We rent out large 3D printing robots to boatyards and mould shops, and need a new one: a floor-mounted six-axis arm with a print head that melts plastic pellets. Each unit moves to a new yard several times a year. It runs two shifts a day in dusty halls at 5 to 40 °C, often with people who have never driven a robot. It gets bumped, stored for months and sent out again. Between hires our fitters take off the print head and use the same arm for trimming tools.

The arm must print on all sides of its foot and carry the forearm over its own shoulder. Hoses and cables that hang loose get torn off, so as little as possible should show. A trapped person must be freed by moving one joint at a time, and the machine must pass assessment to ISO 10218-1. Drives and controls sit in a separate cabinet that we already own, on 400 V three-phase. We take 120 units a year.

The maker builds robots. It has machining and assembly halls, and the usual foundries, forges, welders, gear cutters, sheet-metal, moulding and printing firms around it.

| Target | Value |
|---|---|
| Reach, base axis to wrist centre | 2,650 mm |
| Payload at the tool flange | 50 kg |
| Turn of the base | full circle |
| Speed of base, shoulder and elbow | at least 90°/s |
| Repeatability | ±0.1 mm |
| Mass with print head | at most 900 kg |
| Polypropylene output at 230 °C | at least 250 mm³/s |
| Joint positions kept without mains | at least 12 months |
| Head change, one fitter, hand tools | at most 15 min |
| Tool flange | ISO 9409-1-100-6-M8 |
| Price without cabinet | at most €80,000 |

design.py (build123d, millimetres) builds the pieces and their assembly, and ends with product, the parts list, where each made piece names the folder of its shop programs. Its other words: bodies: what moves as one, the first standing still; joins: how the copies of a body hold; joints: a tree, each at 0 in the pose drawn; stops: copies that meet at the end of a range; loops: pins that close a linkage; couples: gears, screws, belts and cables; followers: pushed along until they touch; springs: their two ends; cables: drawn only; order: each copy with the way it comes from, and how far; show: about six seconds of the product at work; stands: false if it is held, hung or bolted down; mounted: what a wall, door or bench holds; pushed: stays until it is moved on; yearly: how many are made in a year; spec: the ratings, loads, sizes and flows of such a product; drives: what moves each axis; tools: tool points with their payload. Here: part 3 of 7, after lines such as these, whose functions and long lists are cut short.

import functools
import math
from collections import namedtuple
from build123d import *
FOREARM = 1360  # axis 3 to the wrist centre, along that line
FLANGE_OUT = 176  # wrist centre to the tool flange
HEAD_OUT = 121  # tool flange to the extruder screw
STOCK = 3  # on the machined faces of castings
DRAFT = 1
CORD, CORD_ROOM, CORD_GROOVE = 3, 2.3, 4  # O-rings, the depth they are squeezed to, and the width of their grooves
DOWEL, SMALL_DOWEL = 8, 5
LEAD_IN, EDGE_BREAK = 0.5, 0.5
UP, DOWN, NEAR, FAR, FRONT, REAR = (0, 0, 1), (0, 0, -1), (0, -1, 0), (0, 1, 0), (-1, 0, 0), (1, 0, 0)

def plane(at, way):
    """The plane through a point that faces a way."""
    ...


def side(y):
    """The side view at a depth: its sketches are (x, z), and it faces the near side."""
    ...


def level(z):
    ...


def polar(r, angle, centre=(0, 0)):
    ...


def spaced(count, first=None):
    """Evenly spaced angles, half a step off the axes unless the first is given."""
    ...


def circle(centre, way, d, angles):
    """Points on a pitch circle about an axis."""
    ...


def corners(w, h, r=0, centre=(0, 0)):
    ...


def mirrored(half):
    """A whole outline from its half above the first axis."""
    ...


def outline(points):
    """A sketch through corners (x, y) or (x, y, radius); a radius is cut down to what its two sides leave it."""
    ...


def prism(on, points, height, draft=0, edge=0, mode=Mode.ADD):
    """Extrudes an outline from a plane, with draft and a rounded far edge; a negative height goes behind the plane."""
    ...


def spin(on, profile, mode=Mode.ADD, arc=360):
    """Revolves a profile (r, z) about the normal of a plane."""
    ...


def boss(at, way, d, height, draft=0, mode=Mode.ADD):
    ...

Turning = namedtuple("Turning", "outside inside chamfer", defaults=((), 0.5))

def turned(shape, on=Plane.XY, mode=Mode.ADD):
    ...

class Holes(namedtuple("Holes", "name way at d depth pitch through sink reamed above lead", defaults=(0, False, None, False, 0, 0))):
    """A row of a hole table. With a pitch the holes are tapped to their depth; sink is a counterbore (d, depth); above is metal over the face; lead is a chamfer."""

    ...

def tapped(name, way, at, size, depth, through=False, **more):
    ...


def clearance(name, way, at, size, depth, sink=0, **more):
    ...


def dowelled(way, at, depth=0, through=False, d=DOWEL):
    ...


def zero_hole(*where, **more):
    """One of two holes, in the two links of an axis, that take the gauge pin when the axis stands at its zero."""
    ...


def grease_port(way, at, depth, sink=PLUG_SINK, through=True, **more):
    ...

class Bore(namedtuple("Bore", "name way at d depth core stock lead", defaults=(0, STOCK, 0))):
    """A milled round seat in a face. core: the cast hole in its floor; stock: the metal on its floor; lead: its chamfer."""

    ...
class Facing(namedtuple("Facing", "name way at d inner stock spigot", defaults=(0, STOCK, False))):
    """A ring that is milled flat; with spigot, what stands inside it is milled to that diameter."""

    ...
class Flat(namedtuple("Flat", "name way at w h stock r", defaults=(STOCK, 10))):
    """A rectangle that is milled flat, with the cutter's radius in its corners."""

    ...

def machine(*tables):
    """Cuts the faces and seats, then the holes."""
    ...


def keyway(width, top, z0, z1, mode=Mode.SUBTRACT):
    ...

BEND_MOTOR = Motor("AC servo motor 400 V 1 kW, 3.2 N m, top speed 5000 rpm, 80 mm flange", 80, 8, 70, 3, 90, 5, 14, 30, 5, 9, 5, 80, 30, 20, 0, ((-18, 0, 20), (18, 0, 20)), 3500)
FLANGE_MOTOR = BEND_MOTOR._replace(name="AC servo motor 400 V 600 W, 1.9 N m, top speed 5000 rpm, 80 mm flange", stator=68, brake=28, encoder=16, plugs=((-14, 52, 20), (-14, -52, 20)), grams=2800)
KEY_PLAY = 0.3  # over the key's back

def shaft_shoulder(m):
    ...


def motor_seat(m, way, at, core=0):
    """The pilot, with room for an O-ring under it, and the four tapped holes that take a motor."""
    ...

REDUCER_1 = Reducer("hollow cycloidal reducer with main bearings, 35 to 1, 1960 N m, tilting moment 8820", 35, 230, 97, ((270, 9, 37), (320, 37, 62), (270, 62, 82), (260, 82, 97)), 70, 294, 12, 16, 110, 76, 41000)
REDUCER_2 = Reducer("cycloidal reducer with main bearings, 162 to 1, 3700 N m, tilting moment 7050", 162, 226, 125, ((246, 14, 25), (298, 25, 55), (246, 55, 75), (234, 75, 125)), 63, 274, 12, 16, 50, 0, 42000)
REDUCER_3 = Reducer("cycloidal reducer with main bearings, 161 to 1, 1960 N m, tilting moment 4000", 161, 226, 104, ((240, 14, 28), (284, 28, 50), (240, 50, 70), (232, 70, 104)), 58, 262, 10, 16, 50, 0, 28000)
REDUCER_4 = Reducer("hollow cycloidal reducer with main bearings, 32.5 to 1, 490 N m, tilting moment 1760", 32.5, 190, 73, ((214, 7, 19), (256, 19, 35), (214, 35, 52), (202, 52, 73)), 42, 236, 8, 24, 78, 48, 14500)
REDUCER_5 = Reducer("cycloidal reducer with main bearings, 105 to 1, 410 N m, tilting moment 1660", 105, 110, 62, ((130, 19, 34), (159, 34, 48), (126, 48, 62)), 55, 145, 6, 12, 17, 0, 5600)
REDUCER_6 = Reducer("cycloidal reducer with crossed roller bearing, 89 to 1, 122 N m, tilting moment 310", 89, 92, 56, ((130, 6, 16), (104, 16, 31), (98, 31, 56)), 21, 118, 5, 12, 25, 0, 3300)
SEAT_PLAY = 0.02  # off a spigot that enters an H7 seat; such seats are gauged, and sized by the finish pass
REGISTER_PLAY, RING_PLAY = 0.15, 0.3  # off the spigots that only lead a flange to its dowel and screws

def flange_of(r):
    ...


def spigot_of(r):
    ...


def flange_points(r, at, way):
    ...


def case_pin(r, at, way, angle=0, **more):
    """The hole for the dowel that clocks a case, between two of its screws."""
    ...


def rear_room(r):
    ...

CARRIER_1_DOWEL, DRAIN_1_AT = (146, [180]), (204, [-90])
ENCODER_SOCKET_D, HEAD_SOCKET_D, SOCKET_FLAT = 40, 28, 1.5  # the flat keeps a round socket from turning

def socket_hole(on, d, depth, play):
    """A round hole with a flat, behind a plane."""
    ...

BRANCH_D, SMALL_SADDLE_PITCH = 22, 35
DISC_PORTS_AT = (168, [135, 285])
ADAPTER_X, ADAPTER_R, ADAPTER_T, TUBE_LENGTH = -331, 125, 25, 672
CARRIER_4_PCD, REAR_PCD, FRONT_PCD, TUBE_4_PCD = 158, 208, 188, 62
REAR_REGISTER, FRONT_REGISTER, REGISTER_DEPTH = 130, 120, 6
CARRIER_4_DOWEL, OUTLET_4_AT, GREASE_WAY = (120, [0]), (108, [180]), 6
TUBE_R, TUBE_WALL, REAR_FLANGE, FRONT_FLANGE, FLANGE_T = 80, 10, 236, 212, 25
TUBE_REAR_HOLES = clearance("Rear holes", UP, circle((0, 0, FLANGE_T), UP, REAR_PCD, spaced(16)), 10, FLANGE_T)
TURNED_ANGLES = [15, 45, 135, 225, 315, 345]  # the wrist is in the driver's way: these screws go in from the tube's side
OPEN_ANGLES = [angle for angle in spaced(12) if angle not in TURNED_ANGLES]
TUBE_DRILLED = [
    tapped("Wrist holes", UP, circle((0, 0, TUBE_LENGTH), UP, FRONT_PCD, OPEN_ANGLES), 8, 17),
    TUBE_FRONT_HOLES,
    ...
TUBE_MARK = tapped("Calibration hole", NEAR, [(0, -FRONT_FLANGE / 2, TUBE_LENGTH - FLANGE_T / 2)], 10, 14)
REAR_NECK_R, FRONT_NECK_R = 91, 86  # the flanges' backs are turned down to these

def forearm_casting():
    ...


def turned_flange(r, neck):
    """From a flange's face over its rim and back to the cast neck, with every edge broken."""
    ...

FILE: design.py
def make_forearm_tube():
    with BuildPart() as tube:
        add(forearm_casting())
        r0, r1, r2, r3, end = REAR_REGISTER / 2, REAR_FLANGE / 2, FRONT_FLANGE / 2, FRONT_REGISTER / 2, TUBE_LENGTH
        inside = [(r3 + 1, end), (r3, end - 1), (r3, end - 8), (0, end - 8), (0, 8), (r0, 8), (r0, 1), (r0 + 1, 0)]
        outside = turned_flange(r1, REAR_NECK_R) + [(r, end - z) for r, z in reversed(turned_flange(r2, FRONT_NECK_R))]
        spin(Plane.XY, outside + inside, Mode.INTERSECT)
        machine(TUBE_DRILLED, [TUBE_REAR_HOLES, TUBE_MARK])
    return tube.part


# ---------------------------------------------------------------- Wrist housing: axis 5 at the origin, x to the rear
WRIST_END = FOREARM + ADAPTER_X - ADAPTER_T - TUBE_LENGTH
WRIST_FLANGE_T, WRIST_NEAR, WRIST_INNER, WRIST_FAR, WRIST_R = 22, -78, 70, 175, 95  # the far side
BOX = [(118, -62, 12), (136, -80, 14), (250, -80, 16), (269, -58, 16), (269, 58, 16), (250, 80, 16), (142, 80, 12), (118, 54, 12)]
BOX_FACET = [(100, -10), (162, WRIST_NEAR), (100, WRIST_NEAR)]
NECK = mirrored([(70, 46, 8), (44, 72, 8), (-44, 72, 8), (-70, 46, 8)])
FAR_ARM = mirrored([(271, 79, 22), (-WRIST_R, WRIST_R + 4, WRIST_R - 1)])
TRAY = mirrored([(259, 67, 14), (-WRIST_R + 12, WRIST_R - 8, WRIST_R - 12.5)])
# The pockets leave 5 mm of wall round the tapped holes of reducer 5
ARM_POCKETS = [[(66, 49, 3), (110, 40, 4), (110, 66, 4), (56, 68, 3)], [(81, -14, 4), (110, -14, 4), (110, -62, 4), (52, -66, 4), (73, -42, 60)], corners(29, 26, 4, (95.5, 16))]
TRAY_FLOOR, MOTOR_5_Y, CARRIER_5_Y = 141, 138, 56
CASE_5_Y = CARRIER_5_Y + flange_of(REDUCER_5)[1]
BELT_PITCH, BELT_TEETH, PULLEY_TEETH, BELT_WIDTH = 5, 112, 30, 15  # HTD 5M
MOTOR_5_X = BELT_PITCH * (BELT_TEETH - PULLEY_TEETH) / 2
MOTOR_PLATE, MOTOR_PLATE_T, MOTOR_PLATE_PITCH, TENSION = (92, 120), 6, (56, 104), 2
COVER_T = 3
COVER_SCREWS = [polar(WRIST_R - 7, a) for a in (120, 180, 240)] + [(x, way * (WRIST_R - 8.5 - 0.055 * x)) for x in (50, 145, 235) for way in (-1, 1)]
CABLE_PLATE, CABLE_PLATE_AT, CABLE_PLATE_T = (58, 114), (216, 6), 2
CABLE_PLATE_SCREWS = mirrored([(24, 12), (22, 51), (-22, 51)])
GLAND_THREAD = 25  # both glands are split, and their holes pass the plugs
HEAD_CABLE_D, CLIP_REACH = 10, 13
COVER_CLIPS = [(x, CLIP_REACH) for x in (170, 120)]  # P-clips lead the print head's cable to axis 5
WRIST_BORE = 100
ZERO_5 = (-70, 46)
SEAT_PAD_D, SEAT_PAD_HEIGHT = 16, 1  # milled pads under the heads of the flange's screws

WRIST_HOLES = clearance("Flange holes", FRONT, circle((WRIST_END - WRIST_FLANGE_T - SEAT_PAD_HEIGHT, 0, 0), REAR, FRONT_PCD, OPEN_ANGLES), 8, WRIST_FLANGE_T + SEAT_PAD_HEIGHT)
WRIST_SEATS = [Facing("Seats of the screws", FRONT, at, SEAT_PAD_D + 1) for at in WRIST_HOLES.at]
CASE_5_PIN = case_pin(REDUCER_5, (0, CASE_5_Y, 0), FAR)
WRIST_REARSIDE = [
    Facing("End of the spigot", REAR, (WRIST_END + REGISTER_DEPTH, 0, 0), FRONT_REGISTER + 12, 94),
    Facing("Face of the flange", REAR, (WRIST_END, 0, 0), FRONT_FLANGE + 6, FRONT_REGISTER - REGISTER_PLAY, REGISTER_DEPTH, True),
    clearance("Flange holes", REAR, circle((WRIST_END, 0, 0), REAR, FRONT_PCD, OPEN_ANGLES), 8, WRIST_HOLES.depth + STOCK),
    tapped("Tube holes", REAR, circle((WRIST_END, 0, 0), REAR, FRONT_PCD, TURNED_ANGLES), 8, WRIST_FLANGE_T, True),
    dowelled(REAR, [(WRIST_END, FRONT_PCD / 2, 0)]),
]
WRIST_FARSIDE = [
    Flat("Rim of the belt tray", FAR, ((271 - WRIST_R) / 2, WRIST_FAR, 0), 271 + WRIST_R + 8, 2 * WRIST_R + 8),
    Flat("Seat of the motor plate", FAR, (MOTOR_5_X, MOTOR_5_Y, 0), MOTOR_PLATE[0] + 2 * TENSION + 2, MOTOR_PLATE[1] + 4),
    Facing("Seat of the case's flange", FAR, (0, CASE_5_Y, 0), 162, 112),
    Bore("Seat of reducer 5", FAR, (0, CASE_5_Y, 0), REDUCER_5.case[0][0], 16, 108, STOCK, 1),
    tapped("Case holes", FAR, flange_points(REDUCER_5, (0, CASE_5_Y, 0), FAR), 6, 14),
    CASE_5_PIN,
    tapped("Plate holes", FAR, [(x, MOTOR_5_Y, z) for x, z, r in corners(*MOTOR_PLATE_PITCH, centre=(MOTOR_5_X, 0))], 5, 12),
    tapped("Cover holes", FAR, [(x, WRIST_FAR, z) for x, z in COVER_SCREWS], 4, 11),
]
HEAD_GLAND_HOLE = Holes("Gland hole", FAR, [(290, NECK[0][0], 0)], GLAND_THREAD, 23, 1.5, True)  # for the print head's cable
NECK_TAPS = [tapped("Accessory hole", way, [(282, 0, way[2] * NECK[1][1])], 6, 10) for way in (UP, DOWN)]
WRIST_DRILLED = [
    tapped("Cable plate holes", NEAR, [(CABLE_PLATE_AT[0] + x, WRIST_NEAR, CABLE_PLATE_AT[1] + z) for x, z in CABLE_PLATE_SCREWS], 4, 10),
    HEAD_GLAND_HOLE,
    *NECK_TAPS,
    zero_hole(NEAR, [(ZERO_5[0], WRIST_INNER, ZERO_5[1])], d=SMALL_DOWEL),
]


@functools.cache
def wrist_room():
    with BuildPart() as room:
        prism(side(WRIST_NEAR + 11), corners(92, 88, 5, (MOTOR_5_X, 0)), WRIST_NEAR + 11 - TRAY_FLOOR)
        prism(side(MOTOR_5_Y - 22), corners(104, 130, 16, (MOTOR_5_X - 2, 0)), MOTOR_5_Y + 24, edge=8)
        prism(side(MOTOR_5_Y - 22), corners(60, 112, 16, (MOTOR_5_X - 41, 0)), MOTOR_5_Y + 2, edge=8)
        prism(side(WRIST_NEAR), corners(38, 72, 10, CABLE_PLATE_AT), -12)
        prism(side(TRAY_FLOOR), TRAY, TRAY_FLOOR - WRIST_FAR - STOCK)
        boss((MOTOR_5_X, 0, 0), REAR, WRIST_BORE, WRIST_END + REGISTER_DEPTH + STOCK - MOTOR_5_X)
        seat = CASE_5_Y + STOCK
        spin(plane((0, 0, 0), FAR), [(0, WRIST_INNER), (57, WRIST_INNER), (57, seat - 16), (62, seat - 16), (62, seat), (82, seat), (82, TRAY_FLOOR), (0, TRAY_FLOOR)])
        prism(side(WRIST_INNER + 22), corners(56, 120, 10, (120, 0)), WRIST_INNER + 22 - TRAY_FLOOR)  # lightening pocket
    return room.part


@functools.cache
def wrist_casting():
    with BuildPart() as wrist:
        prism(side(0), BOX, -WRIST_NEAR, DRAFT)
        chamfer(wrist.faces().sort_by(Axis.Y)[0].edges(), 9)
        prism(level(-100), BOX_FACET, 200, mode=Mode.SUBTRACT)
        prism(side(0), BOX, -WRIST_INNER - 1, 0.5)
        prism(side(WRIST_INNER), FAR_ARM, WRIST_INNER - WRIST_FAR - STOCK, DRAFT)
        for pocket in ARM_POCKETS:
            prism(side(WRIST_INNER), pocket, -13, 5, mode=Mode.SUBTRACT)
        prism(plane((260, 0, 0), REAR), NECK, 52)
        front, spigot = WRIST_END - WRIST_FLANGE_T, FRONT_REGISTER / 2 + STOCK
        spin(plane((0, 0, 0), REAR), [(0, front), (FRONT_FLANGE / 2, front, 2), (FRONT_FLANGE / 2, WRIST_END + STOCK), (spigot, WRIST_END + STOCK), (spigot, WRIST_END + REGISTER_DEPTH + STOCK), (0, WRIST_END + REGISTER_DEPTH + STOCK)])
        for at in WRIST_HOLES.at:
            boss((front, at.Y, at.Z), FRONT, SEAT_PAD_D, SEAT_PAD_HEIGHT + STOCK, 5)
        add(wrist_room(), mode=Mode.SUBTRACT)
    return wrist.part


def make_wrist_housing():
    with BuildPart() as wrist:
        add(wrist_casting())
        machine(WRIST_REARSIDE, WRIST_SEATS, WRIST_FARSIDE, WRIST_DRILLED)
    return wrist.part


# The cap that shuts the grease in behind reducer 5, with the seal and the bearing of its input
INPUT_CAP_Y = CARRIER_5_Y + flange_of(REDUCER_5)[2]
INPUT_SEAL_Z, INPUT_BEARING_Z = 24, 27.5
INPUT_CAP = Turning([(158, 0, 22), (110, 22, 27), (50, 27, 37)], [(spigot_of(REDUCER_5)[0], 0, 15), (22, 15, 17), (30, 17, INPUT_BEARING_Z), (34.98, INPUT_BEARING_Z, 37)])
INPUT_CAP_HOLES = clearance("Screw holes", UP, flange_points(REDUCER_5, (0, 0, 22), UP), 6, 22, 3)
INLET_5 = grease_port(UP, [(0, -42, 27)], 12)
PULLEY_Y = MOTOR_5_Y + shaft_shoulder(BEND_MOTOR)
PULLEY_LENGTH, PULLEY_HUB = 27, 7
MOTOR_PLATE_TAPS = tapped("Motor holes", UP, circle((0, 0, MOTOR_PLATE_T), UP, BEND_MOTOR.pcd, spaced(4)), 5, MOTOR_PLATE_T, True)
COVER_HOLES = clearance("Screw holes", UP, [(x, -z, COVER_T) for x, z in COVER_SCREWS], 4, COVER_T)
COVER_CLIP_HOLES = clearance("Clip holes", UP, [(*p, COVER_T) for p in COVER_CLIPS], 4, COVER_T)
CABLE_PLATE_HOLES = clearance("Screw holes", UP, [(*p, CABLE_PLATE_T) for p in CABLE_PLATE_SCREWS], 4, CABLE_PLATE_T)


def make_input_cap():
    with BuildPart() as cap:
        turned(INPUT_CAP)
        machine([INPUT_CAP_HOLES, INLET_5])
    return cap.part


def motor_plate_blank():
    with BuildPart() as plate:
        with BuildSketch():
            RectangleRounded(*MOTOR_PLATE, 11)
            Circle(BEND_MOTOR.pilot / 2 + 0.15, mode=Mode.SUBTRACT)
            with GridLocations(*MOTOR_PLATE_PITCH, 2, 2):  # slots to tension the belt
                SlotCenterToCenter(2 * TENSION, 6, mode=Mode.SUBTRACT)
        extrude(amount=MOTOR_PLATE_T)
    return plate.part


def make_motor_plate():
    with BuildPart() as plate:
        add(motor_plate_blank())
        machine([MOTOR_PLATE_TAPS])
    return plate.part


def make_belt_cover():
    with BuildPart() as cover:
        prism(Plane.XY, mirrored([(269, 77, 20), (-WRIST_R + 2, WRIST_R + 2, WRIST_R - 3)]), COVER_T)
        machine([COVER_HOLES, COVER_CLIP_HOLES])
    return cover.part


def make_cable_plate():
    with BuildPart() as plate:
        prism(Plane.XY, corners(*CABLE_PLATE, 3), CABLE_PLATE_T)
        Hole(GLAND_THREAD / 2 + 0.2)
        machine([CABLE_PLATE_HOLES])
    return plate.part


# ---------------------------------------------------------------- Tilting body and tool flange: axis 6 along x
TILT_R, TILT_PLATE, CARRIER_6_X, TILT_FLAT, TILT_PAD_X = 65, (42, 58), -162, -69, -106
MOTOR_6_X = -46
TILT_FRONT = CARRIER_6_X + flange_of(REDUCER_6)[2]
TILT_OUTLINE = mirrored([(-112, TILT_R - 1, 4), (TILT_R, TILT_R - 1, TILT_R - 2)])
WING_TOE = 30  # the wings run out along the plate's rim past axis 5, and carry the barrel's moment to all the carrier's screws
TILT_WING = [(-112, -46), (-66, -46, 10), (-40, 4, 40), (WING_TOE, TILT_PLATE[0] + 2), (-112, TILT_PLATE[0] + 2)]
CARRIER_5_PCD, CARRIER_6_PCD = 92, 77
CARRIER_5_ANGLES = [group + 16 * k for group in spaced(4) for k in (-1, 0, 1)]
CARRIER_5_DOWEL, OUTLET_5_AT, CARRIER_6_DOWEL = (CARRIER_5_PCD, [90]), (87, [270]), (CARRIER_6_PCD, [90])
PORT_6_X, PORT_6_TOP, CASE_6_PIN_ANGLE = -120, 70, 180
POST_AT, POST_D, POST_STUD = (-130, 76, 0), 16, 12  # the post that carries the print head's cable round the wrist's arm
POST_LENGTH = WRIST_FAR + COVER_T - POST_AT[1]
CABLE_POST = Turning([(10, -POST_STUD, -3), (7.7, -3, 0), (POST_D, 0, POST_LENGTH)])
POST_HOLES = [tapped("Clip hole", UP, [(0, 0, POST_LENGTH)], 4, 10), Holes("Hole for a tommy bar", REAR, [(POST_D / 2, 0, POST_LENGTH - 25)], 5, POST_D, through=True)]
ZERO_6 = polar(1, 60)  # a gauge with two pins bridges the holes in the barrel and in the tool flange
TILT_CLIP_SCREWS = [(-108, -4), (-108, 14)]
CARRIER_5_HOLES = clearance("Carrier holes", NEAR, circle((0, TILT_PLATE[0], 0), NEAR, CARRIER_5_PCD, CARRIER_5_ANGLES), 6, CARRIER_5_Y - TILT_PLATE[0], 6.5)

CASE_6_PIN = case_pin(REDUCER_6, (TILT_FRONT, 0, 0), FRONT, CASE_6_PIN_ANGLE)
CARRIER_5_PIN = dowelled(FAR, circle((0, CARRIER_5_Y, 0), FAR, *CARRIER_5_DOWEL), d=SMALL_DOWEL)
OUTLET_5 = grease_port(NEAR, circle((0, TILT_PLATE[0], 0), NEAR, *OUTLET_5_AT), CARRIER_5_Y - TILT_PLATE[0])
PORTS_6 = [grease_port(way, [(PORT_6_X, 0, way[2] * PORT_6_TOP)], 18) for way in (UP, DOWN)]
TILT_DRILLED = [
    zero_hole(NEAR, [(ZERO_5[0], TILT_PLATE[0], ZERO_5[1])], TILT_PLATE[1] - TILT_PLATE[0], True, d=SMALL_DOWEL),
    zero_hole((0, *ZERO_6), [Vector(TILT_FRONT + 8, 0, 0) + Vector(0, *ZERO_6) * TILT_R], d=SMALL_DOWEL),
]
TILT_FRONTSIDE = [
    Facing("Face of the barrel", FRONT, (TILT_FRONT, 0, 0), 2 * TILT_R + 14, 92),
    Bore("Seat of reducer 6", FRONT, (TILT_FRONT, 0, 0), spigot_of(REDUCER_6)[0], 17, 94, 0, 1),
    tapped("Case holes", FRONT, flange_points(REDUCER_6, (TILT_FRONT, 0, 0), REAR), 5, 12),
    CASE_6_PIN,
]
TILT_FARSIDE = [
    Facing("Face of the plate", FAR, (0, TILT_PLATE[1], 0), 2 * TILT_R + 8, 40),
    Facing("Seat of the post", FAR, POST_AT, 28),
    Bore("Seat of carrier 5", FAR, (0, TILT_PLATE[1], 0), REDUCER_5.carrier, TILT_PLATE[1] - CARRIER_5_Y, 40, 2, 0.5),
    tapped("Post hole", FAR, [POST_AT], 10, POST_STUD + 2.5),
    CARRIER_5_PIN,
]
TILT_REARSIDE = [
    Flat("Seat of motor 6", REAR, (MOTOR_6_X, -2, 0), 86, 90, r=10),
    *motor_seat(FLANGE_MOTOR, REAR, (MOTOR_6_X, 0, 0), 24),
    Bore("Seat of the lip seal", REAR, (MOTOR_6_X - FLANGE_MOTOR.pilot_length - CORD_ROOM, 0, 0), 40, 7.5, 24, 7.5, 0.5),
]
TILT_NEARSIDE = [CARRIER_5_HOLES, OUTLET_5, tapped("Clip holes", NEAR, [(x, TILT_FLAT, z) for x, z in TILT_CLIP_SCREWS], 4, 9)]
# ISO 9409-1-100-6-M8; z points forward from the carrier's face
ISO_PCD, ISO_RECESS, FLANGE_THICK, FLANGE_SPIGOT, TOOL_FLANGE_R = 100, 63, FLANGE_OUT + CARRIER_6_X, 40, 62.5
TOOL_FLANGE = Turning([(FLANGE_SPIGOT - SEAT_PLAY, -3, 0), (2 * TOOL_FLANGE_R, 0, FLANGE_THICK)], [(20, -3, FLANGE_THICK - 6), (ISO_RECESS, FLANGE_THICK - 6, FLANGE_THICK)])
CARRIER_6_HOLES = clearance("Carrier holes", UP, circle((0, 0, FLANGE_THICK), UP, CARRIER_6_PCD, spaced(6, 0)), 6, FLANGE_THICK, 6.5)
TOOL_PIN = dowelled(UP, [(ISO_PCD / 2, 0, FLANGE_THICK)], 10)
TOOL_FLANGE_FRONT = [CARRIER_6_HOLES, tapped("Tool holes", UP, circle((0, 0, FLANGE_THICK), UP, ISO_PCD, spaced(6)), 8, FLANGE_THICK, True), TOOL_PIN]
CARRIER_6_PIN = dowelled(DOWN, circle((0, 0, 0), UP, *CARRIER_6_DOWEL), d=SMALL_DOWEL)
FLANGE_ZERO = zero_hole((ZERO_6[0], -ZERO_6[1], 0), [(TOOL_FLANGE_R * ZERO_6[0], -TOOL_FLANGE_R * ZERO_6[1], FLANGE_THICK / 2)], d=SMALL_DOWEL)
TILT_CLIP, TILT_CLIP_T, TILT_CLIP_X = (44, 46), 5, -93
SMALL_SADDLE_X = 12
TILT_CLIP_HOLES = clearance("Screw holes", UP, [(x - TILT_CLIP_X, z - 5, TILT_CLIP_T) for x, z in TILT_CLIP_SCREWS], 4, TILT_CLIP_T)
TILT_CLIP_TAPS = tapped("Saddle holes", UP, [(SMALL_SADDLE_X, y * SMALL_SADDLE_PITCH / 2, TILT_CLIP_T) for y in (-1, 1)], 4, TILT_CLIP_T, True)


@functools.cache
def tilt_room():
    with BuildPart() as room:
        seat, rear = spigot_of(REDUCER_6)[0] / 2 - STOCK, rear_room(REDUCER_6)
        spin(plane((0, 0, 0), REAR), [(0, TILT_FRONT - STOCK), (seat, TILT_FRONT - STOCK), (seat, TILT_FRONT + 14), (rear, TILT_FRONT + 18), (rear, -103, 2), (15, -103), (15, MOTOR_6_X + STOCK), (0, MOTOR_6_X + STOCK)])
    return room.part


@functools.cache
def tilt_casting():
    with BuildPart() as tilt:
        for z in (TILT_R - 8, -TILT_R + 1):
            prism(level(z), TILT_WING, 7)
        prism(side(TILT_PLATE[1]), TILT_OUTLINE, 2 * TILT_R, mode=Mode.INTERSECT)
        spin(plane((0, 0, 0), REAR), [(0, TILT_FRONT - STOCK), (TILT_R, TILT_FRONT - STOCK), (TILT_R, -96, 3), (0, -96)])
        for way in (UP, DOWN):
            boss((PORT_6_X, 0, way[2] * (TILT_R - 4)), way, 24, PORT_6_TOP - TILT_R + 4, 5)
        boss((POST_AT[0], TILT_R - 4, 0), FAR, 26, POST_AT[1] + STOCK - TILT_R + 4, 5)
        prism(side(0), corners(18, 100, 4, (TILT_PAD_X, 0)), -TILT_FLAT, DRAFT)
        prism(side(TILT_PLATE[0]), TILT_OUTLINE, TILT_PLATE[0] - TILT_PLATE[1])
        boss((0, TILT_PLATE[1], 0), FAR, 2 * TILT_R - 4, STOCK)
        prism(plane((-100, 0, 0), REAR), [(-40, -40, 8), (TILT_PLATE[0] + 2, -40), (TILT_PLATE[0] + 2, 40), (-40, 40, 8)], 100 + MOTOR_6_X)
        prism(plane((MOTOR_6_X, 0, 0), REAR), corners(78, 78, 8), STOCK)
        boss((0, TILT_PLATE[0], 0), FAR, 46, 20, mode=Mode.SUBTRACT)
        add(tilt_room(), mode=Mode.SUBTRACT)
    return tilt.part


def make_tilting_body():
    with BuildPart() as tilt:
        add(tilt_casting())
        machine(TILT_FRONTSIDE, TILT_FARSIDE, TILT_REARSIDE, TILT_NEARSIDE, PORTS_6, TILT_DRILLED)
    return tilt.part


def make_tool_flange():
    with BuildPart() as flange:
        turned(TOOL_FLANGE)
        machine(TOOL_FLANGE_FRONT, [CARRIER_6_PIN, FLANGE_ZERO])
    return flange.part


def make_cable_post():
    with BuildPart() as post:
        turned(CABLE_POST)
        machine(POST_HOLES)
    return post.part


def wrist_clip_blank():
    with BuildPart() as clip:
        w, h = TILT_CLIP
        prism(Plane.XY, mirrored([(w / 2, h / 2, 3), (2, h / 2, 3), (-2, 15, 3), (-w / 2, 15, 3)]), TILT_CLIP_T)
        machine([TILT_CLIP_HOLES])
    return clip.part


def make_wrist_clip():
    with BuildPart() as clip:
        add(wrist_clip_blank())
        machine([TILT_CLIP_TAPS])
    return clip.part


# ---------------------------------------------------------------- Print head: the screw's axis is z, x points to the robot
# The body is printed
# The adapter stays on the robot. The head is built and tried on a bench, and its plate goes on by a pilot, a dowel and four screws beside the frame.
HEAD_ADAPTER_D, HEAD_ADAPTER_T, HEAD_BORE, HEAD_PILOT, HEAD_PILOT_DEPTH = 135, 15, 30, 50, 4
HEAD_RIM_T, HEAD_HUB_D, HEAD_PLATE_T = 6, 104, 20
HEAD_PCD, HEAD_ANGLES = 122, [turn + way * 21 for turn in (0, 180) for way in (-1, 1)]
MOUNT_PCD, MOUNT_ANGLES, MOUNT_DOWEL_ANGLES, HEAD_DOWEL_ANGLES = 80, [60, 120, 240, 300], [90, 270], [180]
HEAD_ADAPTER = Turning(
    [(ISO_RECESS - SEAT_PLAY, -5, 0), (HEAD_ADAPTER_D, 0, HEAD_ADAPTER_T)],
    [(HEAD_BORE, -5, HEAD_ADAPTER_T - HEAD_PILOT_DEPTH), (HEAD_PILOT, HEAD_ADAPTER_T - HEAD_PILOT_DEPTH, HEAD_ADAPTER_T)],
    1,
)
TOOL_HOLES = clearance("Tool holes", UP, circle((0, 0, HEAD_ADAPTER_T), UP, ISO_PCD, spaced(6)), 8, HEAD_ADAPTER_T, 8.5)
HEAD_DOWEL = dowelled(UP, circle((0, 0, HEAD_ADAPTER_T), UP, MOUNT_PCD, HEAD_DOWEL_ANGLES))
HEAD_ADAPTER_FRONT = [TOOL_HOLES, tapped("Head holes", UP, circle((0, 0, HEAD_ADAPTER_T), UP, HEAD_PCD, HEAD_ANGLES), 6, HEAD_ADAPTER_T, True), HEAD_DOWEL]
HEAD_ADAPTER_PIN = dowelled(DOWN, [(ISO_PCD / 2, 0, 0)])
ADAPTER_TAP = tapped("Accessory hole", FRONT, [(-HEAD_ADAPTER_D / 2, 0, HEAD_ADAPTER_T / 2)], 6, 11)
PILOT_PLAY = 0.04
HEAD_PLATE = Turning(
    [(HEAD_PILOT - PILOT_PLAY, 0.5 - HEAD_PILOT_DEPTH, 0), (HEAD_ADAPTER_D, 0, HEAD_RIM_T), (HEAD_HUB_D, HEAD_RIM_T, HEAD_PLATE_T)],
    [(HEAD_BORE, 0.5 - HEAD_PILOT_DEPTH, HEAD_PLATE_T)],
)
HEAD_HOLES = clearance("Rim holes", UP, circle((0, 0, HEAD_RIM_T), UP, HEAD_PCD, HEAD_ANGLES), 6, HEAD_RIM_T)
HEAD_PLATE_DOWELS = dowelled(UP, circle((0, 0, HEAD_PLATE_T), UP, MOUNT_PCD, MOUNT_DOWEL_ANGLES))
# Four screws at 5 N m draw two nut bars in the frame toward the plate's hub. Nothing goes solid: their 16 kN press frame and mount together
# at 6 MPa, and conical washers follow the nylon as it creeps. Two dowels in reamed holes clock each of the two joints.
TIE_HOLES = clearance("Tie holes", DOWN, circle((0, 0, 0), UP, MOUNT_PCD, MOUNT_ANGLES), 6, HEAD_PLATE_T)._replace(sink=(15, 9))
HEAD_PLATE_REAR = [TIE_HOLES, dowelled(DOWN, circle((0, 0, 0), UP, MOUNT_PCD, HEAD_DOWEL_ANGLES))]
CONICAL_WASHER = (6.4, 14, 1.5)  # DIN 6796, as pressed flat
NUT_BAR, NUT_BAR_T, NUT_BAR_PLAY = (18, 88), 6, 0.6
NUT_BAR_Y, NUT_BAR_REACH = polar(MOUNT_PCD / 2, MOUNT_ANGLES[0])
NUT_BAR_TAPS = tapped("Tie holes", UP, [(0, way * NUT_BAR_REACH, NUT_BAR_T) for way in (-1, 1)], 6, NUT_BAR_T, True)
FRAME_X, FRAME_HALF, FRAME_Z, FRAME_ROOM, FRAME_INSIDE = (-48, 54), 48, (-86, 88), 40, 74
MOUNT_SEAT_X, MOUNT_X = HEAD_OUT - HEAD_ADAPTER_T - HEAD_PLATE_T, HEAD_OUT - HEAD_ADAPTER_T - HEAD_RIM_T - 0.5  # the mount bears on the hub, and stays clear of the rim
MOUNT_HEIGHT, MOUNT_WALL, SCOOP = 154, 5, 12
FRAME_WINDOWS = [corners(72, 32, 7, (4, 51)), corners(72, 88, 7, (4, -22))]
COVER_DEPTH, COVER_HALF, COVER_WALL = 48, 82, 3
MOUNT_HOLES = clearance("Tie holes", REAR, circle((MOUNT_SEAT_X, 0, 0), REAR, MOUNT_PCD, MOUNT_ANGLES), 6, MOUNT_SEAT_X - FRAME_ROOM)
FRAME_DOWELS, *MOUNT_DOWELS = [dowelled(way, circle((x, 0, 0), REAR, MOUNT_PCD, MOUNT_DOWEL_ANGLES)) for way, x in ((REAR, FRAME_X[1]), (FRONT, FRAME_X[1]), (REAR, MOUNT_SEAT_X))]
INSERT_D, INSERT_LENGTH, INSERT_HOLE = 5, 8, 12  # M4 heat-set inserts
HOUSING_PCD, JACKET_PCD, GEARBOX_PCD = 70, 54, 52
HOUSING_ANGLES = spaced(8, 0)  # these screws bear the melt's push on the screw: 0.9 kN at work, 5 kN on a blocked nozzle
COVER_POSTS = [(y, z) for y in (-36, 36) for z in (-68, 68)]
HOPPER_LUGS = [(x, 52) for x in (-43, 45)]
SENSOR_LEAD_D, SENSOR_X, SENSOR_Y = 5, -30, -18  # the three Pt100 have a lead of their own, apart from the mains
FRAME_CLIP, SHEATH_CLIP, SENSOR_CLIP = (45, 8), (CLIP_REACH, -56), (SENSOR_Y - CLIP_REACH, -54.5)  # P-clips for the head's cable (x, z), the heaters' sheath and the sensor lead (y, z)
FRAME_HOLES = Holes("Fixing holes", NEAR, [(-41.5, -FRAME_HALF, z) for z in (22, -76)], 6, 6)
# The two seats are sized on the mill after printing, and steel sleeves in the floor take the collar screws' load and the screw's torque
HOUSING_PILOT, JACKET_PILOT, SLEEVE_D, FLOOR_T = 50, 40, 8, -FRAME_INSIDE - FRAME_Z[0]
HOUSING_SEAT = Bore("Seat of the bearing housing", UP, (0, 0, FRAME_Z[1]), HOUSING_PILOT, 8, stock=0, lead=LEAD_IN)
JACKET_SEAT = Bore("Seat of the jacket", DOWN, (0, 0, FRAME_Z[0]), JACKET_PILOT, FLOOR_T + 1, stock=0, lead=LEAD_IN)
FRAME_INSERTS = [
    Holes("Inserts", UP, circle((0, 0, FRAME_Z[1]), UP, HOUSING_PCD, HOUSING_ANGLES), INSERT_D, INSERT_HOLE),
    Holes("Inserts", FRONT, [(FRAME_X[0], y, z) for y, z in COVER_POSTS], INSERT_D, INSERT_HOLE),
    Holes("Inserts", FAR, [(x, FRAME_HALF, z) for x, z in HOPPER_LUGS + [FRAME_CLIP]], INSERT_D, INSERT_HOLE),
]
# Mains: three switched lives, three bridged neutrals, two bridged earths. Behind a partition: six Pt100 cores, 48 V, the bus and its screen, three fan cores.
Terminals = namedtuple("Terminals", "poles pitch width screws y")
MAINS_TERMINALS, SIGNAL_TERMINALS = Terminals(8, 7.6, 16, 72, 0), Terminals(14, 5, 12, 82, -25)
TERMINAL_SCREWS = [(block.y, way * block.screws / 2) for block in (MAINS_TERMINALS, SIGNAL_TERMINALS) for way in (-1, 1)]
PARTITION, PARTITION_Y, PARTITION_HEIGHT = (2, 88), -14, 15
FAN_WIRE_HOLE = Holes("Wire hole", FRONT, [(FRAME_X[0], -36, 10)], 6, -FRAME_X[0] - FRAME_ROOM, through=True)
HOUSING_TOP, THRUST_Z = 114, 89
BEARING_HOUSING = Turning([(HOUSING_PILOT - PILOT_PLAY, 80.5, FRAME_Z[1]), (82, FRAME_Z[1], 100), (62, 100, HOUSING_TOP)], [(43, 80.5, 100), (27, 100, HOUSING_TOP - 3), (40, HOUSING_TOP - 3, HOUSING_TOP)])
HOUSING_HOLES = clearance("Flange holes", UP, circle((0, 0, 100), UP, HOUSING_PCD, HOUSING_ANGLES), 4, 100 - FRAME_Z[1])
GEARBOX_TAPS = tapped("Gearbox holes", UP, circle((0, 0, HOUSING_TOP), UP, GEARBOX_PCD, spaced(4)), 4, 10)
DRIVE_TOP = 170
GEARBOX_HOLES = clearance("Tie bolts", UP, circle((0, 0, DRIVE_TOP), UP, GEARBOX_PCD, spaced(4)), 4, DRIVE_TOP - HOUSING_TOP, 4)
SHANK_D, SHANK_TOP, SPINDLE_D = 12, 66, 25
SHANK_FLOAT = 0.5  # the screw floats in the spindle, and the barrel alone guides it
CROSS_PIN, CROSS_PIN_LENGTH, CROSS_PIN_Z = 5, 24, 52  # it carries the torque; the shank's end carries the thrust
SPINDLE = Turning([(SPINDLE_D, 40, 80.5), (34, 80.5, THRUST_Z), (SPINDLE_D - 0.04, THRUST_Z, 93), (24, 93, 108)], [(SHANK_D, 40, SHANK_TOP), (6, SHANK_TOP, 84), (14, 84, 108)])
SPINDLE_KEYWAY = (5, 9 + KEY_PLAY, 88, 108)
SPINDLE_PIN_HOLE = Holes("Pin hole", REAR, [(SPINDLE_D / 2, 0, CROSS_PIN_Z)], CROSS_PIN, SPINDLE_D, through=True)
BORE_D, SCREW_D, SCREW_LEAD, FLIGHT = 15, 14.85, 15, 2  # 25 diameters long, 2.5 to 1 compression; 300 mm3/s at 60 rpm
SCREW_TIP, FLIGHTS_FROM, FLIGHT_TURNS = -365, -352, 25
SCREW_ROOT = [(12.4, SCREW_TIP - 9), (12.4, -280), (8.6, -130), (8.6, FLIGHTS_FROM + SCREW_LEAD * FLIGHT_TURNS + 15)]  # (d, z): metering, compression, feed
JACKET_D, JACKET_TOP, BARREL_D, BARREL_TOP, BARREL_END, FINE_PITCH = 70, 22, 30, -22, -398, 1.5
HEAT_BREAK = (20, -162, -72)
FIN_ROOT, FIN_GAP, FIN_GAPS = 40, 3, [*range(-53, -27, 5), *range(-19, -3, 5), 5]  # two thick fins take the fan's screws
JACKET_FOOT = FRAME_Z[0] - 5  # the pilot goes through the floor and centres the collar too
JACKET_THREAD = (-62, BARREL_TOP - 4)  # right-hand: the screw's drag tightens it
JACKET = Turning(
    [(JACKET_PILOT - PILOT_PLAY, JACKET_FOOT, -FRAME_INSIDE)]
    + [step for low, z in zip([-FRAME_INSIDE] + [z + FIN_GAP for z in FIN_GAPS], FIN_GAPS) for step in ((JACKET_D, low, z), (FIN_ROOT, z, z + FIN_GAP))] + [(JACKET_D, FIN_GAPS[-1] + FIN_GAP, JACKET_TOP)],
    [(31, JACKET_FOOT, JACKET_THREAD[0]), (BARREL_D, *JACKET_THREAD), (BARREL_D - FINE_PITCH, JACKET_THREAD[1], BARREL_TOP), (BORE_D + 1, BARREL_TOP, -6), (BORE_D + 1, -6, JACKET_TOP, 40)],
)
FAN_AT, FAN_SIZE, FAN_PITCH, FAN_T = (0, -29, -10), 30, 24, 10
FAN_TAPS = tapped("Fan holes", NEAR, [(x, FAN_AT[1], z) for x, z, r in corners(FAN_PITCH, FAN_PITCH, centre=FAN_AT[::2])], 3, 7)
JACKET_SIDE = [Flat("Seat of the fan", NEAR, FAN_AT, 64, 33, 6.5, 5), Bore("Plenum", NEAR, FAN_AT, 26, 8, 0, 8), FAN_TAPS]
JACKET_TAPS = tapped("Collar holes", DOWN, circle((0, 0, -FRAME_INSIDE), UP, JACKET_PCD, spaced(4)), 5, 16)
# The barrel is tightened by its flats and locked by a set screw below its thread; the flats also hold it against the nozzle's spanner
BARREL_FLATS, BARREL_FLAT_LENGTH, BARREL_LOCK_Z, SET_SCREW_LENGTH = 27, 12, -68.5, 20
BARREL_LOCK = tapped("Set screw hole", FAR, [(0, JACKET_D / 2, BARREL_LOCK_Z)], 5, (JACKET_D - BARREL_D) / 2, True)
BARREL_CUTS = [Flat("Spanner flat", way, (0, way[1] * BARREL_FLATS / 2, BARREL_END), BARREL_D, 2 * BARREL_FLAT_LENGTH, (BARREL_D - BARREL_FLATS) / 2, 6) for way in (NEAR, FAR)]
NOZZLE_THREAD, NOZZLE_TIP, NOZZLE_BORE, NOZZLE_FLATS = 20, -430, 1, 22
NOZZLE_THREAD_TOP, NOZZLE_TOP = BARREL_END + 24, BARREL_END + 31
NOZZLE_COLLAR = BARREL_END - 0.5  # the collar stays clear, so that the nozzle seals with its inner end, at the bore
BARREL = Turning(
    [(BARREL_D, BARREL_END, HEAT_BREAK[1]), HEAT_BREAK, (BARREL_D, HEAT_BREAK[2], BARREL_TOP - 7), (27, BARREL_TOP - 7, BARREL_TOP)],
    [(NOZZLE_THREAD, BARREL_END, NOZZLE_THREAD_TOP + 3), (NOZZLE_THREAD - FINE_PITCH, NOZZLE_THREAD_TOP + 3, NOZZLE_TOP), (BORE_D, NOZZLE_TOP, BARREL_TOP)],
)
NOZZLE = Turning(
    [(3, NOZZLE_TIP, NOZZLE_TIP + 16, 17), (25, NOZZLE_TIP + 16, NOZZLE_COLLAR), (17.6, NOZZLE_COLLAR, NOZZLE_COLLAR + 3), (NOZZLE_THREAD, NOZZLE_COLLAR + 3, NOZZLE_THREAD_TOP), (18, NOZZLE_THREAD_TOP, NOZZLE_TOP)],
    [(NOZZLE_BORE, NOZZLE_TIP, NOZZLE_TIP + 4), (NOZZLE_BORE, NOZZLE_TIP + 4, NOZZLE_TIP + 5, 4.5), (4.5, NOZZLE_TIP + 5, BARREL_END - 2), (4.5, BARREL_END - 2, BARREL_END + 0.5, 13), (13, BARREL_END + 0.5, NOZZLE_TOP - 1), (13, NOZZLE_TOP - 1, NOZZLE_TOP, BORE_D)],
    0,
)
NOZZLE_CUTS = [Flat("Spanner flat", DOWN, (0, way * (NOZZLE_FLATS / 2 + 4), BARREL_END - 4), 30, 8, 12.5, 3) for way in (-1, 1)]
SHROUD_HALF, SHROUD_T, SHROUD_Z, SHROUD_CORNER, SHROUD_SEAM = 41, 1, (-122, -401), (9, 21), 1
SHROUD_BEND_R, SHROUD_SLOT, SHROUD_SLOT_Z, SHROUD_SCREW = 1, (38, 8), -373, (10, -131)
SHROUD_VENT, SHROUD_VENTS_Z = (24, 4), range(-164, -350, -16)
COLLAR_END = -140
COLLAR = Turning([(86, COLLAR_END, SHROUD_Z[0]), (80, SHROUD_Z[0], -115), (70, -115, -112), (80, -112, -107), (70, -107, -104), (80, -104, FRAME_Z[0])], [(JACKET_PILOT, COLLAR_END, FRAME_Z[0])])
COLLAR_FLAT = SHROUD_HALF - SHROUD_T
COLLAR_HOLES = clearance("Screw holes", DOWN, circle((0, 0, COLLAR_END), UP, JACKET_PCD, spaced(4)), 5, FRAME_Z[0] - COLLAR_END)
COLLAR_FLATS = [Flat("Flat for the shroud", DOWN, (x * (COLLAR_FLAT + 7), y * (COLLAR_FLAT + 7), SHROUD_Z[0]), 14 if x else 50, 14 if y else 50, SHROUD_Z[0] - COLLAR_END, 5) for x, y in ((1, 0), (-1, 0), (0, 1), (0, -1))]
shroud_screws = lambda way, out: circle((way[0] * out, way[1] * out, SHROUD_SCREW[1]), way, 2 * SHROUD_SCREW[0], spaced(2, 0))
COLLAR_TAPS = [tapped("Shroud holes", way, shroud_screws(way, COLLAR_FLAT), 3, 9) for way in (NEAR, FAR, FRONT, REAR)]
SHEATH_D, SHEATH_X, SHEATH_BUSH = 8, -33, 14  # the heaters' leads run in one glass-silk sheath, held by a silicone bush
COLLAR_WIRE_WAYS = [Holes("Wire way", DOWN, [(x, y, COLLAR_END)], d + 2, SHEATH_BUSH, through=True, lead=LEAD_IN) for d, x, y in ((SHEATH_D, SHEATH_X, 0), (SENSOR_LEAD_D, SENSOR_X, SENSOR_Y))]
COLLAR_EARTH = tapped("Earth hole", DOWN, [(0, 31, COLLAR_END)], 4, 9)
COLLAR_WIRE_INLETS = [
    Flat(name, UP, (x - 9, y, COLLAR_END + SHEATH_BUSH), 30, 12, FRAME_Z[0] - COLLAR_END - SHEATH_BUSH, 5) for name, x, y in (("Slot for the sheath", SHEATH_X, 0), ("Slot for the sensor lead", SENSOR_X - 1, SENSOR_Y))
]
HEATER_Z, HEATER_LENGTH = (-235, -310, -385), 55
CUT_OUT_Z, CUT_OUT_LENGTH = [z + HEATER_LENGTH + 1 for z in HEATER_Z], 16  # each zone is switched by itself, and has its own cut-out in its live
INLET_AT, INLET_D, INLET_BORE, INLET_END = (14, 50), 22, 16, 78
HEAD_SOCKET_AT = (FRAME_X[0] - 21, FRAME_HALF - 2, 0)
MOTOR_LEAD_D, GROMMET_WALL = 6, 1.5
GROMMETS = [((FRAME_X[0] - 9, 0, -COVER_HALF), DOWN, SHEATH_D), ((FRAME_X[0] - 14, FRAME_HALF - 2, 52), FAR, MOTOR_LEAD_D), ((FRAME_X[0] - 9, SENSOR_Y, -COVER_HALF), DOWN, SENSOR_LEAD_D)]
COVER_INSERT = Holes("Insert", FRONT, [(FRAME_X[0] - COVER_DEPTH, -33, 26)], INSERT_D, INSERT_HOLE)
HEAD_COVER_HOLES = clearance("Screw holes", FRONT, [(FRAME_X[0] - COVER_DEPTH, y, z) for y, z in COVER_POSTS], 4, COVER_DEPTH)._replace(sink=(8.5, COVER_DEPTH - 8))
HOPPER_HOLES = clearance("Screw holes", FAR, [(x, FRAME_HALF + 4, z) for x, z in HOPPER_LUGS], 4, 4)


def make_head_adapter():
    with BuildPart() as adapter:
        turned(HEAD_ADAPTER)
        machine(HEAD_ADAPTER_FRONT, [HEAD_ADAPTER_PIN, ADAPTER_TAP])
    return adapter.part


def make_head_plate():
    with BuildPart() as plate:
        turned(HEAD_PLATE)
        machine(HEAD_PLATE_REAR, [HEAD_HOLES, HEAD_PLATE_DOWELS])
    return plate.part


def make_head_mount():
    front, recess = FRAME_X[1], HEAD_HUB_D + 1
    with BuildPart() as mount:
        with BuildSketch(plane((front, 0, 0), REAR)):
            RectangleRounded(2 * FRAME_HALF, MOUNT_HEIGHT, 14)
        with BuildSketch(plane((MOUNT_X, 0, 0), REAR)):
            RectangleRounded(132, MOUNT_HEIGHT, 56)
        loft()
        fillet(mount.faces().sort_by(Axis.X)[-1].edges(), 7)
        with BuildPart(mode=Mode.SUBTRACT):  # hollow between the screws
            for x, width, r in ((front, 84, 9), (MOUNT_SEAT_X - MOUNT_WALL, 94, 30)):
                with BuildSketch(plane((x, 0, 0), REAR)):
                    RectangleRounded(width, MOUNT_HEIGHT - 2 * MOUNT_WALL, r)
            loft()
        boss((front, 0, 0), REAR, 68, MOUNT_SEAT_X - front)
        for way in (-1, 1):  # the columns that screws and dowels pass
            prism(plane((front, 0, 0), REAR), corners(64, 26, 10, (0, way * 36)), MOUNT_SEAT_X - front)
        boss((front, 0, 0), REAR, 56, MOUNT_SEAT_X - front, mode=Mode.SUBTRACT)
        boss((MOUNT_SEAT_X, 0, 0), REAR, recess, MOUNT_X - MOUNT_SEAT_X, mode=Mode.SUBTRACT)
        for y, z in (polar(HEAD_PCD / 2, angle) for angle in HEAD_ANGLES):  # scoops for the head's screws and their driver
            prism(plane((front, 0, 0), REAR), corners(3 * SCOOP, SCOOP, SCOOP / 2 - 0.5, (y + math.copysign(SCOOP, y), z)), MOUNT_X - front, mode=Mode.SUBTRACT)
        machine(MOUNT_DOWELS, [MOUNT_HOLES])
    return mount.part


def nut_bar_blank():
    with BuildPart() as bar:
        prism(Plane.XY, corners(*NUT_BAR, 4), NUT_BAR_T)
    return bar.part


def make_nut_bar():
    with BuildPart() as bar:
        add(nut_bar_blank())
        machine([NUT_BAR_TAPS])
    return bar.part


def make_head_frame():
    with BuildPart() as frame:
        width = FRAME_X[1] - FRAME_X[0]
        prism(side(FRAME_HALF), corners(width, FRAME_Z[1] - FRAME_Z[0], 6, (sum(FRAME_X) / 2, sum(FRAME_Z) / 2)), 2 * FRAME_HALF)
        chamfer(frame.faces().sort_by(Axis.Y)[0].edges() + frame.faces().sort_by(Axis.Y)[-1].edges(), 2)
        prism(side(FRAME_ROOM), corners(2 * FRAME_ROOM, 2 * FRAME_INSIDE, 3), 2 * FRAME_ROOM, mode=Mode.SUBTRACT)
        prism(side(FRAME_HALF), corners(74, 2 * FRAME_INSIDE, 0), 10, mode=Mode.SUBTRACT)
        for y, z in COVER_POSTS:
            prism(plane((-FRAME_ROOM - 1, 0, 0), REAR), corners(12, 14, 0, (y, z)), 4 if y > 0 else 8)
        for window in FRAME_WINDOWS:
            prism(side(-FRAME_ROOM), window, 10, mode=Mode.SUBTRACT)
        boss((0, 0, FRAME_INSIDE), UP, 27, FRAME_Z[1] - FRAME_INSIDE, mode=Mode.SUBTRACT)
        for way in (-1, 1):
            prism(plane((FRAME_ROOM, 0, 0), REAR), corners(*[size + NUT_BAR_PLAY for size in NUT_BAR], 4, (way * NUT_BAR_Y, 0)), NUT_BAR_T, mode=Mode.SUBTRACT)
        prism(plane((FRAME_X[0], 0, 0), FRONT), corners(*PARTITION, centre=(PARTITION_Y, 0)), PARTITION_HEIGHT)
        machine(FRAME_INSERTS, [MOUNT_HOLES, FRAME_DOWELS, HOUSING_SEAT, JACKET_SEAT, FRAME_HOLES, FAN_WIRE_HOLE])
        machine([
            Holes("Sleeve holes", DOWN, circle((0, 0, FRAME_Z[0]), UP, JACKET_PCD, spaced(4)), SLEEVE_D, FLOOR_T),
            Holes("Terminal holes", FRONT, [(FRAME_X[0], y, z) for y, z in TERMINAL_SCREWS + [SHEATH_CLIP, SENSOR_CLIP]], 2.2, 8),
        ])
    return frame.part


def make_head_cover():
    with BuildPart() as cover:
        on, half = plane((FRAME_X[0], 0, 0), FRONT), FRAME_HALF - 2
        prism(on, corners(2 * half, 2 * COVER_HALF, 9), COVER_DEPTH, edge=8)
        prism(on, corners(2 * (half - COVER_WALL), 2 * (COVER_HALF - COVER_WALL), 6), COVER_DEPTH - COVER_WALL, edge=5, mode=Mode.SUBTRACT)
        for y, z in COVER_POSTS:
            prism(on, corners(15, 20, 3, (y + math.copysign(1, y), -z - math.copysign(3, z))), COVER_DEPTH - 4)
        prism(plane(COVER_INSERT.at[0], FRONT).offset(-2), corners(16, 12, 2, (-2.5, 0)), -INSERT_HOLE)  # a blind boss keeps the screw from the wiring
        prism(side(-half + 6), corners(32, 22, 3, (-68, 17)), 5)
        prism(side(-half + 4), corners(27, 17, 2, (-68, 17)), 5, mode=Mode.SUBTRACT)  # the finger grip
        socket_hole(plane(HEAD_SOCKET_AT, FAR), HEAD_SOCKET_D, COVER_WALL, 0.2)
        for at, way, d in GROMMETS:
            boss(at, tuple(-Vector(way)), d + 2 * GROMMET_WALL, COVER_WALL, mode=Mode.SUBTRACT)
        machine([HEAD_COVER_HOLES, COVER_INSERT])
    return cover.part


def make_hopper():
    """Pellets are blown in at a tangent, run round the ring channel and drop into the cone; the air leaves by the slots."""
    with BuildPart() as hopper:
        top = FRAME_INSIDE - 0.2
        spin(Plane.XY, [(0, JACKET_TOP), (30, JACKET_TOP), (35, 34), (35, 58, 10), (26, top), (0, top)])
        boss((INLET_AT[0], 0, INLET_AT[1]), FAR, INLET_D, INLET_END)
        boss((INLET_AT[0], INLET_END - 8, INLET_AT[1]), FAR, INLET_D + 2, 8, 7)
        prism(side(FRAME_HALF), corners(100, 36, 5, (1, 52)), -4)
        prism(side(FRAME_HALF), corners(40, 8, 0, (0, 64)), 28)
        spin(Plane.XY, [(0, JACKET_TOP), (20, JACKET_TOP), (32, 37), (32, 58, 5), (26, 64), (21, 64), (21, 45), (19, 45), (19, 64), (13.5, 64), (13.5, top - 7), (20, top - 7), (20, top), (0, top)], Mode.SUBTRACT)
        boss((INLET_AT[0], 22, INLET_AT[1]), FAR, INLET_BORE, INLET_END, mode=Mode.SUBTRACT)
        with Locations((0, 0, 52)):
            with PolarLocations(33, 21, 150, 252):
                Box(12, 1.6, 20, mode=Mode.SUBTRACT)
        machine([HOPPER_HOLES])
    return hopper.part


def make_bearing_housing():
    with BuildPart() as housing:
        turned(BEARING_HOUSING)
        machine([HOUSING_HOLES, GEARBOX_TAPS])
    return housing.part


def make_spindle():
    with BuildPart() as spindle:
        turned(SPINDLE)
        keyway(*SPINDLE_KEYWAY)
        machine([SPINDLE_PIN_HOLE])
    return spindle.part


def screw_blank():
    top = SCREW_ROOT[-1][1]
    return Turning([(4, SCREW_TIP, SCREW_TIP + 3, SCREW_ROOT[0][0]), (SCREW_ROOT[0][0], SCREW_TIP + 3, FLIGHTS_FROM), (SCREW_D, FLIGHTS_FROM, top - 15), (SCREW_ROOT[-1][0], top - 15, top), (SHANK_D - SHANK_FLOAT, top, SHANK_TOP)], chamfer=0)


SCREW_PIN_HOLE = Holes("Pin hole", REAR, [(SHANK_D / 2, 0, CROSS_PIN_Z)], CROSS_PIN + SHANK_FLOAT, SHANK_D, through=True)


def make_extruder_screw():
    """A right-hand flight on a root that thickens toward the tip: it feeds when it turns anticlockwise, seen from its drive."""
    with BuildPart() as screw:
        turned(screw_blank())
        start, gap = FLIGHTS_FROM - SCREW_LEAD, SCREW_LEAD - FLIGHT
        channel = Plane.XZ * outline(corners(6, gap, centre=(SCREW_ROOT[-1][0] / 2 + 2.5, start + gap / 2)))
        turn = Solid.sweep(channel.face(), Wire(Helix(SCREW_LEAD, SCREW_LEAD, SCREW_D / 2, (0, 0, start), mode=Mode.PRIVATE)), is_frenet=True)
        with BuildPart(mode=Mode.PRIVATE) as root:
            spin(Plane.XY.rotated((0, 0, 90)), [(0, SCREW_ROOT[0][1]), *[(d / 2, z) for d, z in SCREW_ROOT], (0, SCREW_ROOT[-1][1])])
        for k in range(FLIGHT_TURNS + 1):
            add(Pos(0, 0, k * SCREW_LEAD) * turn - root.part, mode=Mode.SUBTRACT, clean=False)
        machine([SCREW_PIN_HOLE])
    return screw.part


def make_cooling_jacket():
    with BuildPart() as jacket:
        turned(JACKET)
        machine(JACKET_SIDE, [JACKET_TAPS, BARREL_LOCK])
    return jacket.part


def make_barrel():
    with BuildPart() as barrel:
        turned(BARREL)
        machine(BARREL_CUTS)
    return barrel.part


def make_nozzle():
    with BuildPart() as nozzle:
        turned(NOZZLE)
        machine(NOZZLE_CUTS)
    return nozzle.part


def make_shroud_collar():
    with BuildPart() as collar:
        turned(COLLAR)
        machine(COLLAR_FLATS, COLLAR_TAPS, COLLAR_WIRE_WAYS, COLLAR_WIRE_INLETS, [COLLAR_HOLES, COLLAR_EARTH])
    return collar.part


def shroud_body(inset):
    """An eight-sided tube whose corner faces widen toward the nozzle."""
    with BuildPart() as body:
        for z, corner in zip(SHROUD_Z, SHROUD_CORNER):
            a, b = SHROUD_HALF - inset, SHROUD_HALF - corner - inset * math.tan(math.pi / 8)
            with BuildSketch(level(z)):
                Polygon(*mirrored([(a, b), (b, a), (-b, a), (-a, b)]), align=None)
        loft(ruled=True)
        fillet([e for e in body.edges() if e.length > 200], SHROUD_BEND_R + SHROUD_T - inset)
    return body.part


def make_shroud_half():
    with BuildPart() as half:
        add(shroud_body(0))
        add(shroud_body(SHROUD_T), mode=Mode.SUBTRACT)
        split(bisect_by=Plane.YZ.offset(SHROUD_SEAM / 2))
        for way in (-1, 1):
            with BuildSketch(plane((0, 0, SHROUD_SLOT_Z), UP).rotated((0, 0, 45 * way)).location * Plane.YZ.location):
                SlotOverall(*SHROUD_SLOT, rotation=90)
            extrude(amount=70, mode=Mode.SUBTRACT)
        with BuildSketch(Plane.YZ):
            with Locations(*[(0, z) for z in SHROUD_VENTS_Z]):
                SlotOverall(*SHROUD_VENT)
        extrude(amount=SHROUD_HALF, mode=Mode.SUBTRACT)
        machine([clearance("Screw holes", way, shroud_screws(way, SHROUD_HALF), 3, SHROUD_T) for way in (NEAR, FAR, REAR)])
    return half.part


# ---------------------------------------------------------------- Reducers as ordered, with their holes
def carrier_taps(pcd, angles, size, depth):
    return tapped("Carrier holes", DOWN, circle((0, 0, 0), UP, pcd, angles), size, depth)


def case_holes(r, size, tap=False):
    d, low, high = flange_of(r)
    points = flange_points(r, (0, 0, low), UP)
    return tapped("Case holes", DOWN, points, size, high - low, True) if tap else clearance("Case holes", DOWN, points, size, high - low)


def seen_from_behind(angles):
    return [-angle for angle in angles]


def grease_ways(pcd, angles):
    return Holes("Grease ways", DOWN, circle((0, 0, 0), UP, pcd, seen_from_behind(angles)), 8, 30)


# The O-rings that keep the grease in at the carriers' faces: round the middle, and round each grease way
CENTRE_RINGS = {REDUCER_1: 100, REDUCER_2: 216, REDUCER_4: 64}

PORT_RING, PORT_RINGS = 12, {REDUCER_1: DRAIN_1_AT, REDUCER_3: DISC_PORTS_AT, REDUCER_4: OUTLET_4_AT, REDUCER_5: OUTLET_5_AT}


def face_grooves(r):
    spots = [(CENTRE_RINGS[r], Vector())] if r in CENTRE_RINGS else []
    spots += [(PORT_RING, p) for p in grease_ways(*PORT_RINGS[r]).at] if r in PORT_RINGS else []
    return [Facing("O-ring groove", DOWN, p + (0, 0, CORD_ROOM), bore + CORD + CORD_GROOVE, bore + CORD - CORD_GROOVE, CORD_ROOM) for bore, p in spots]
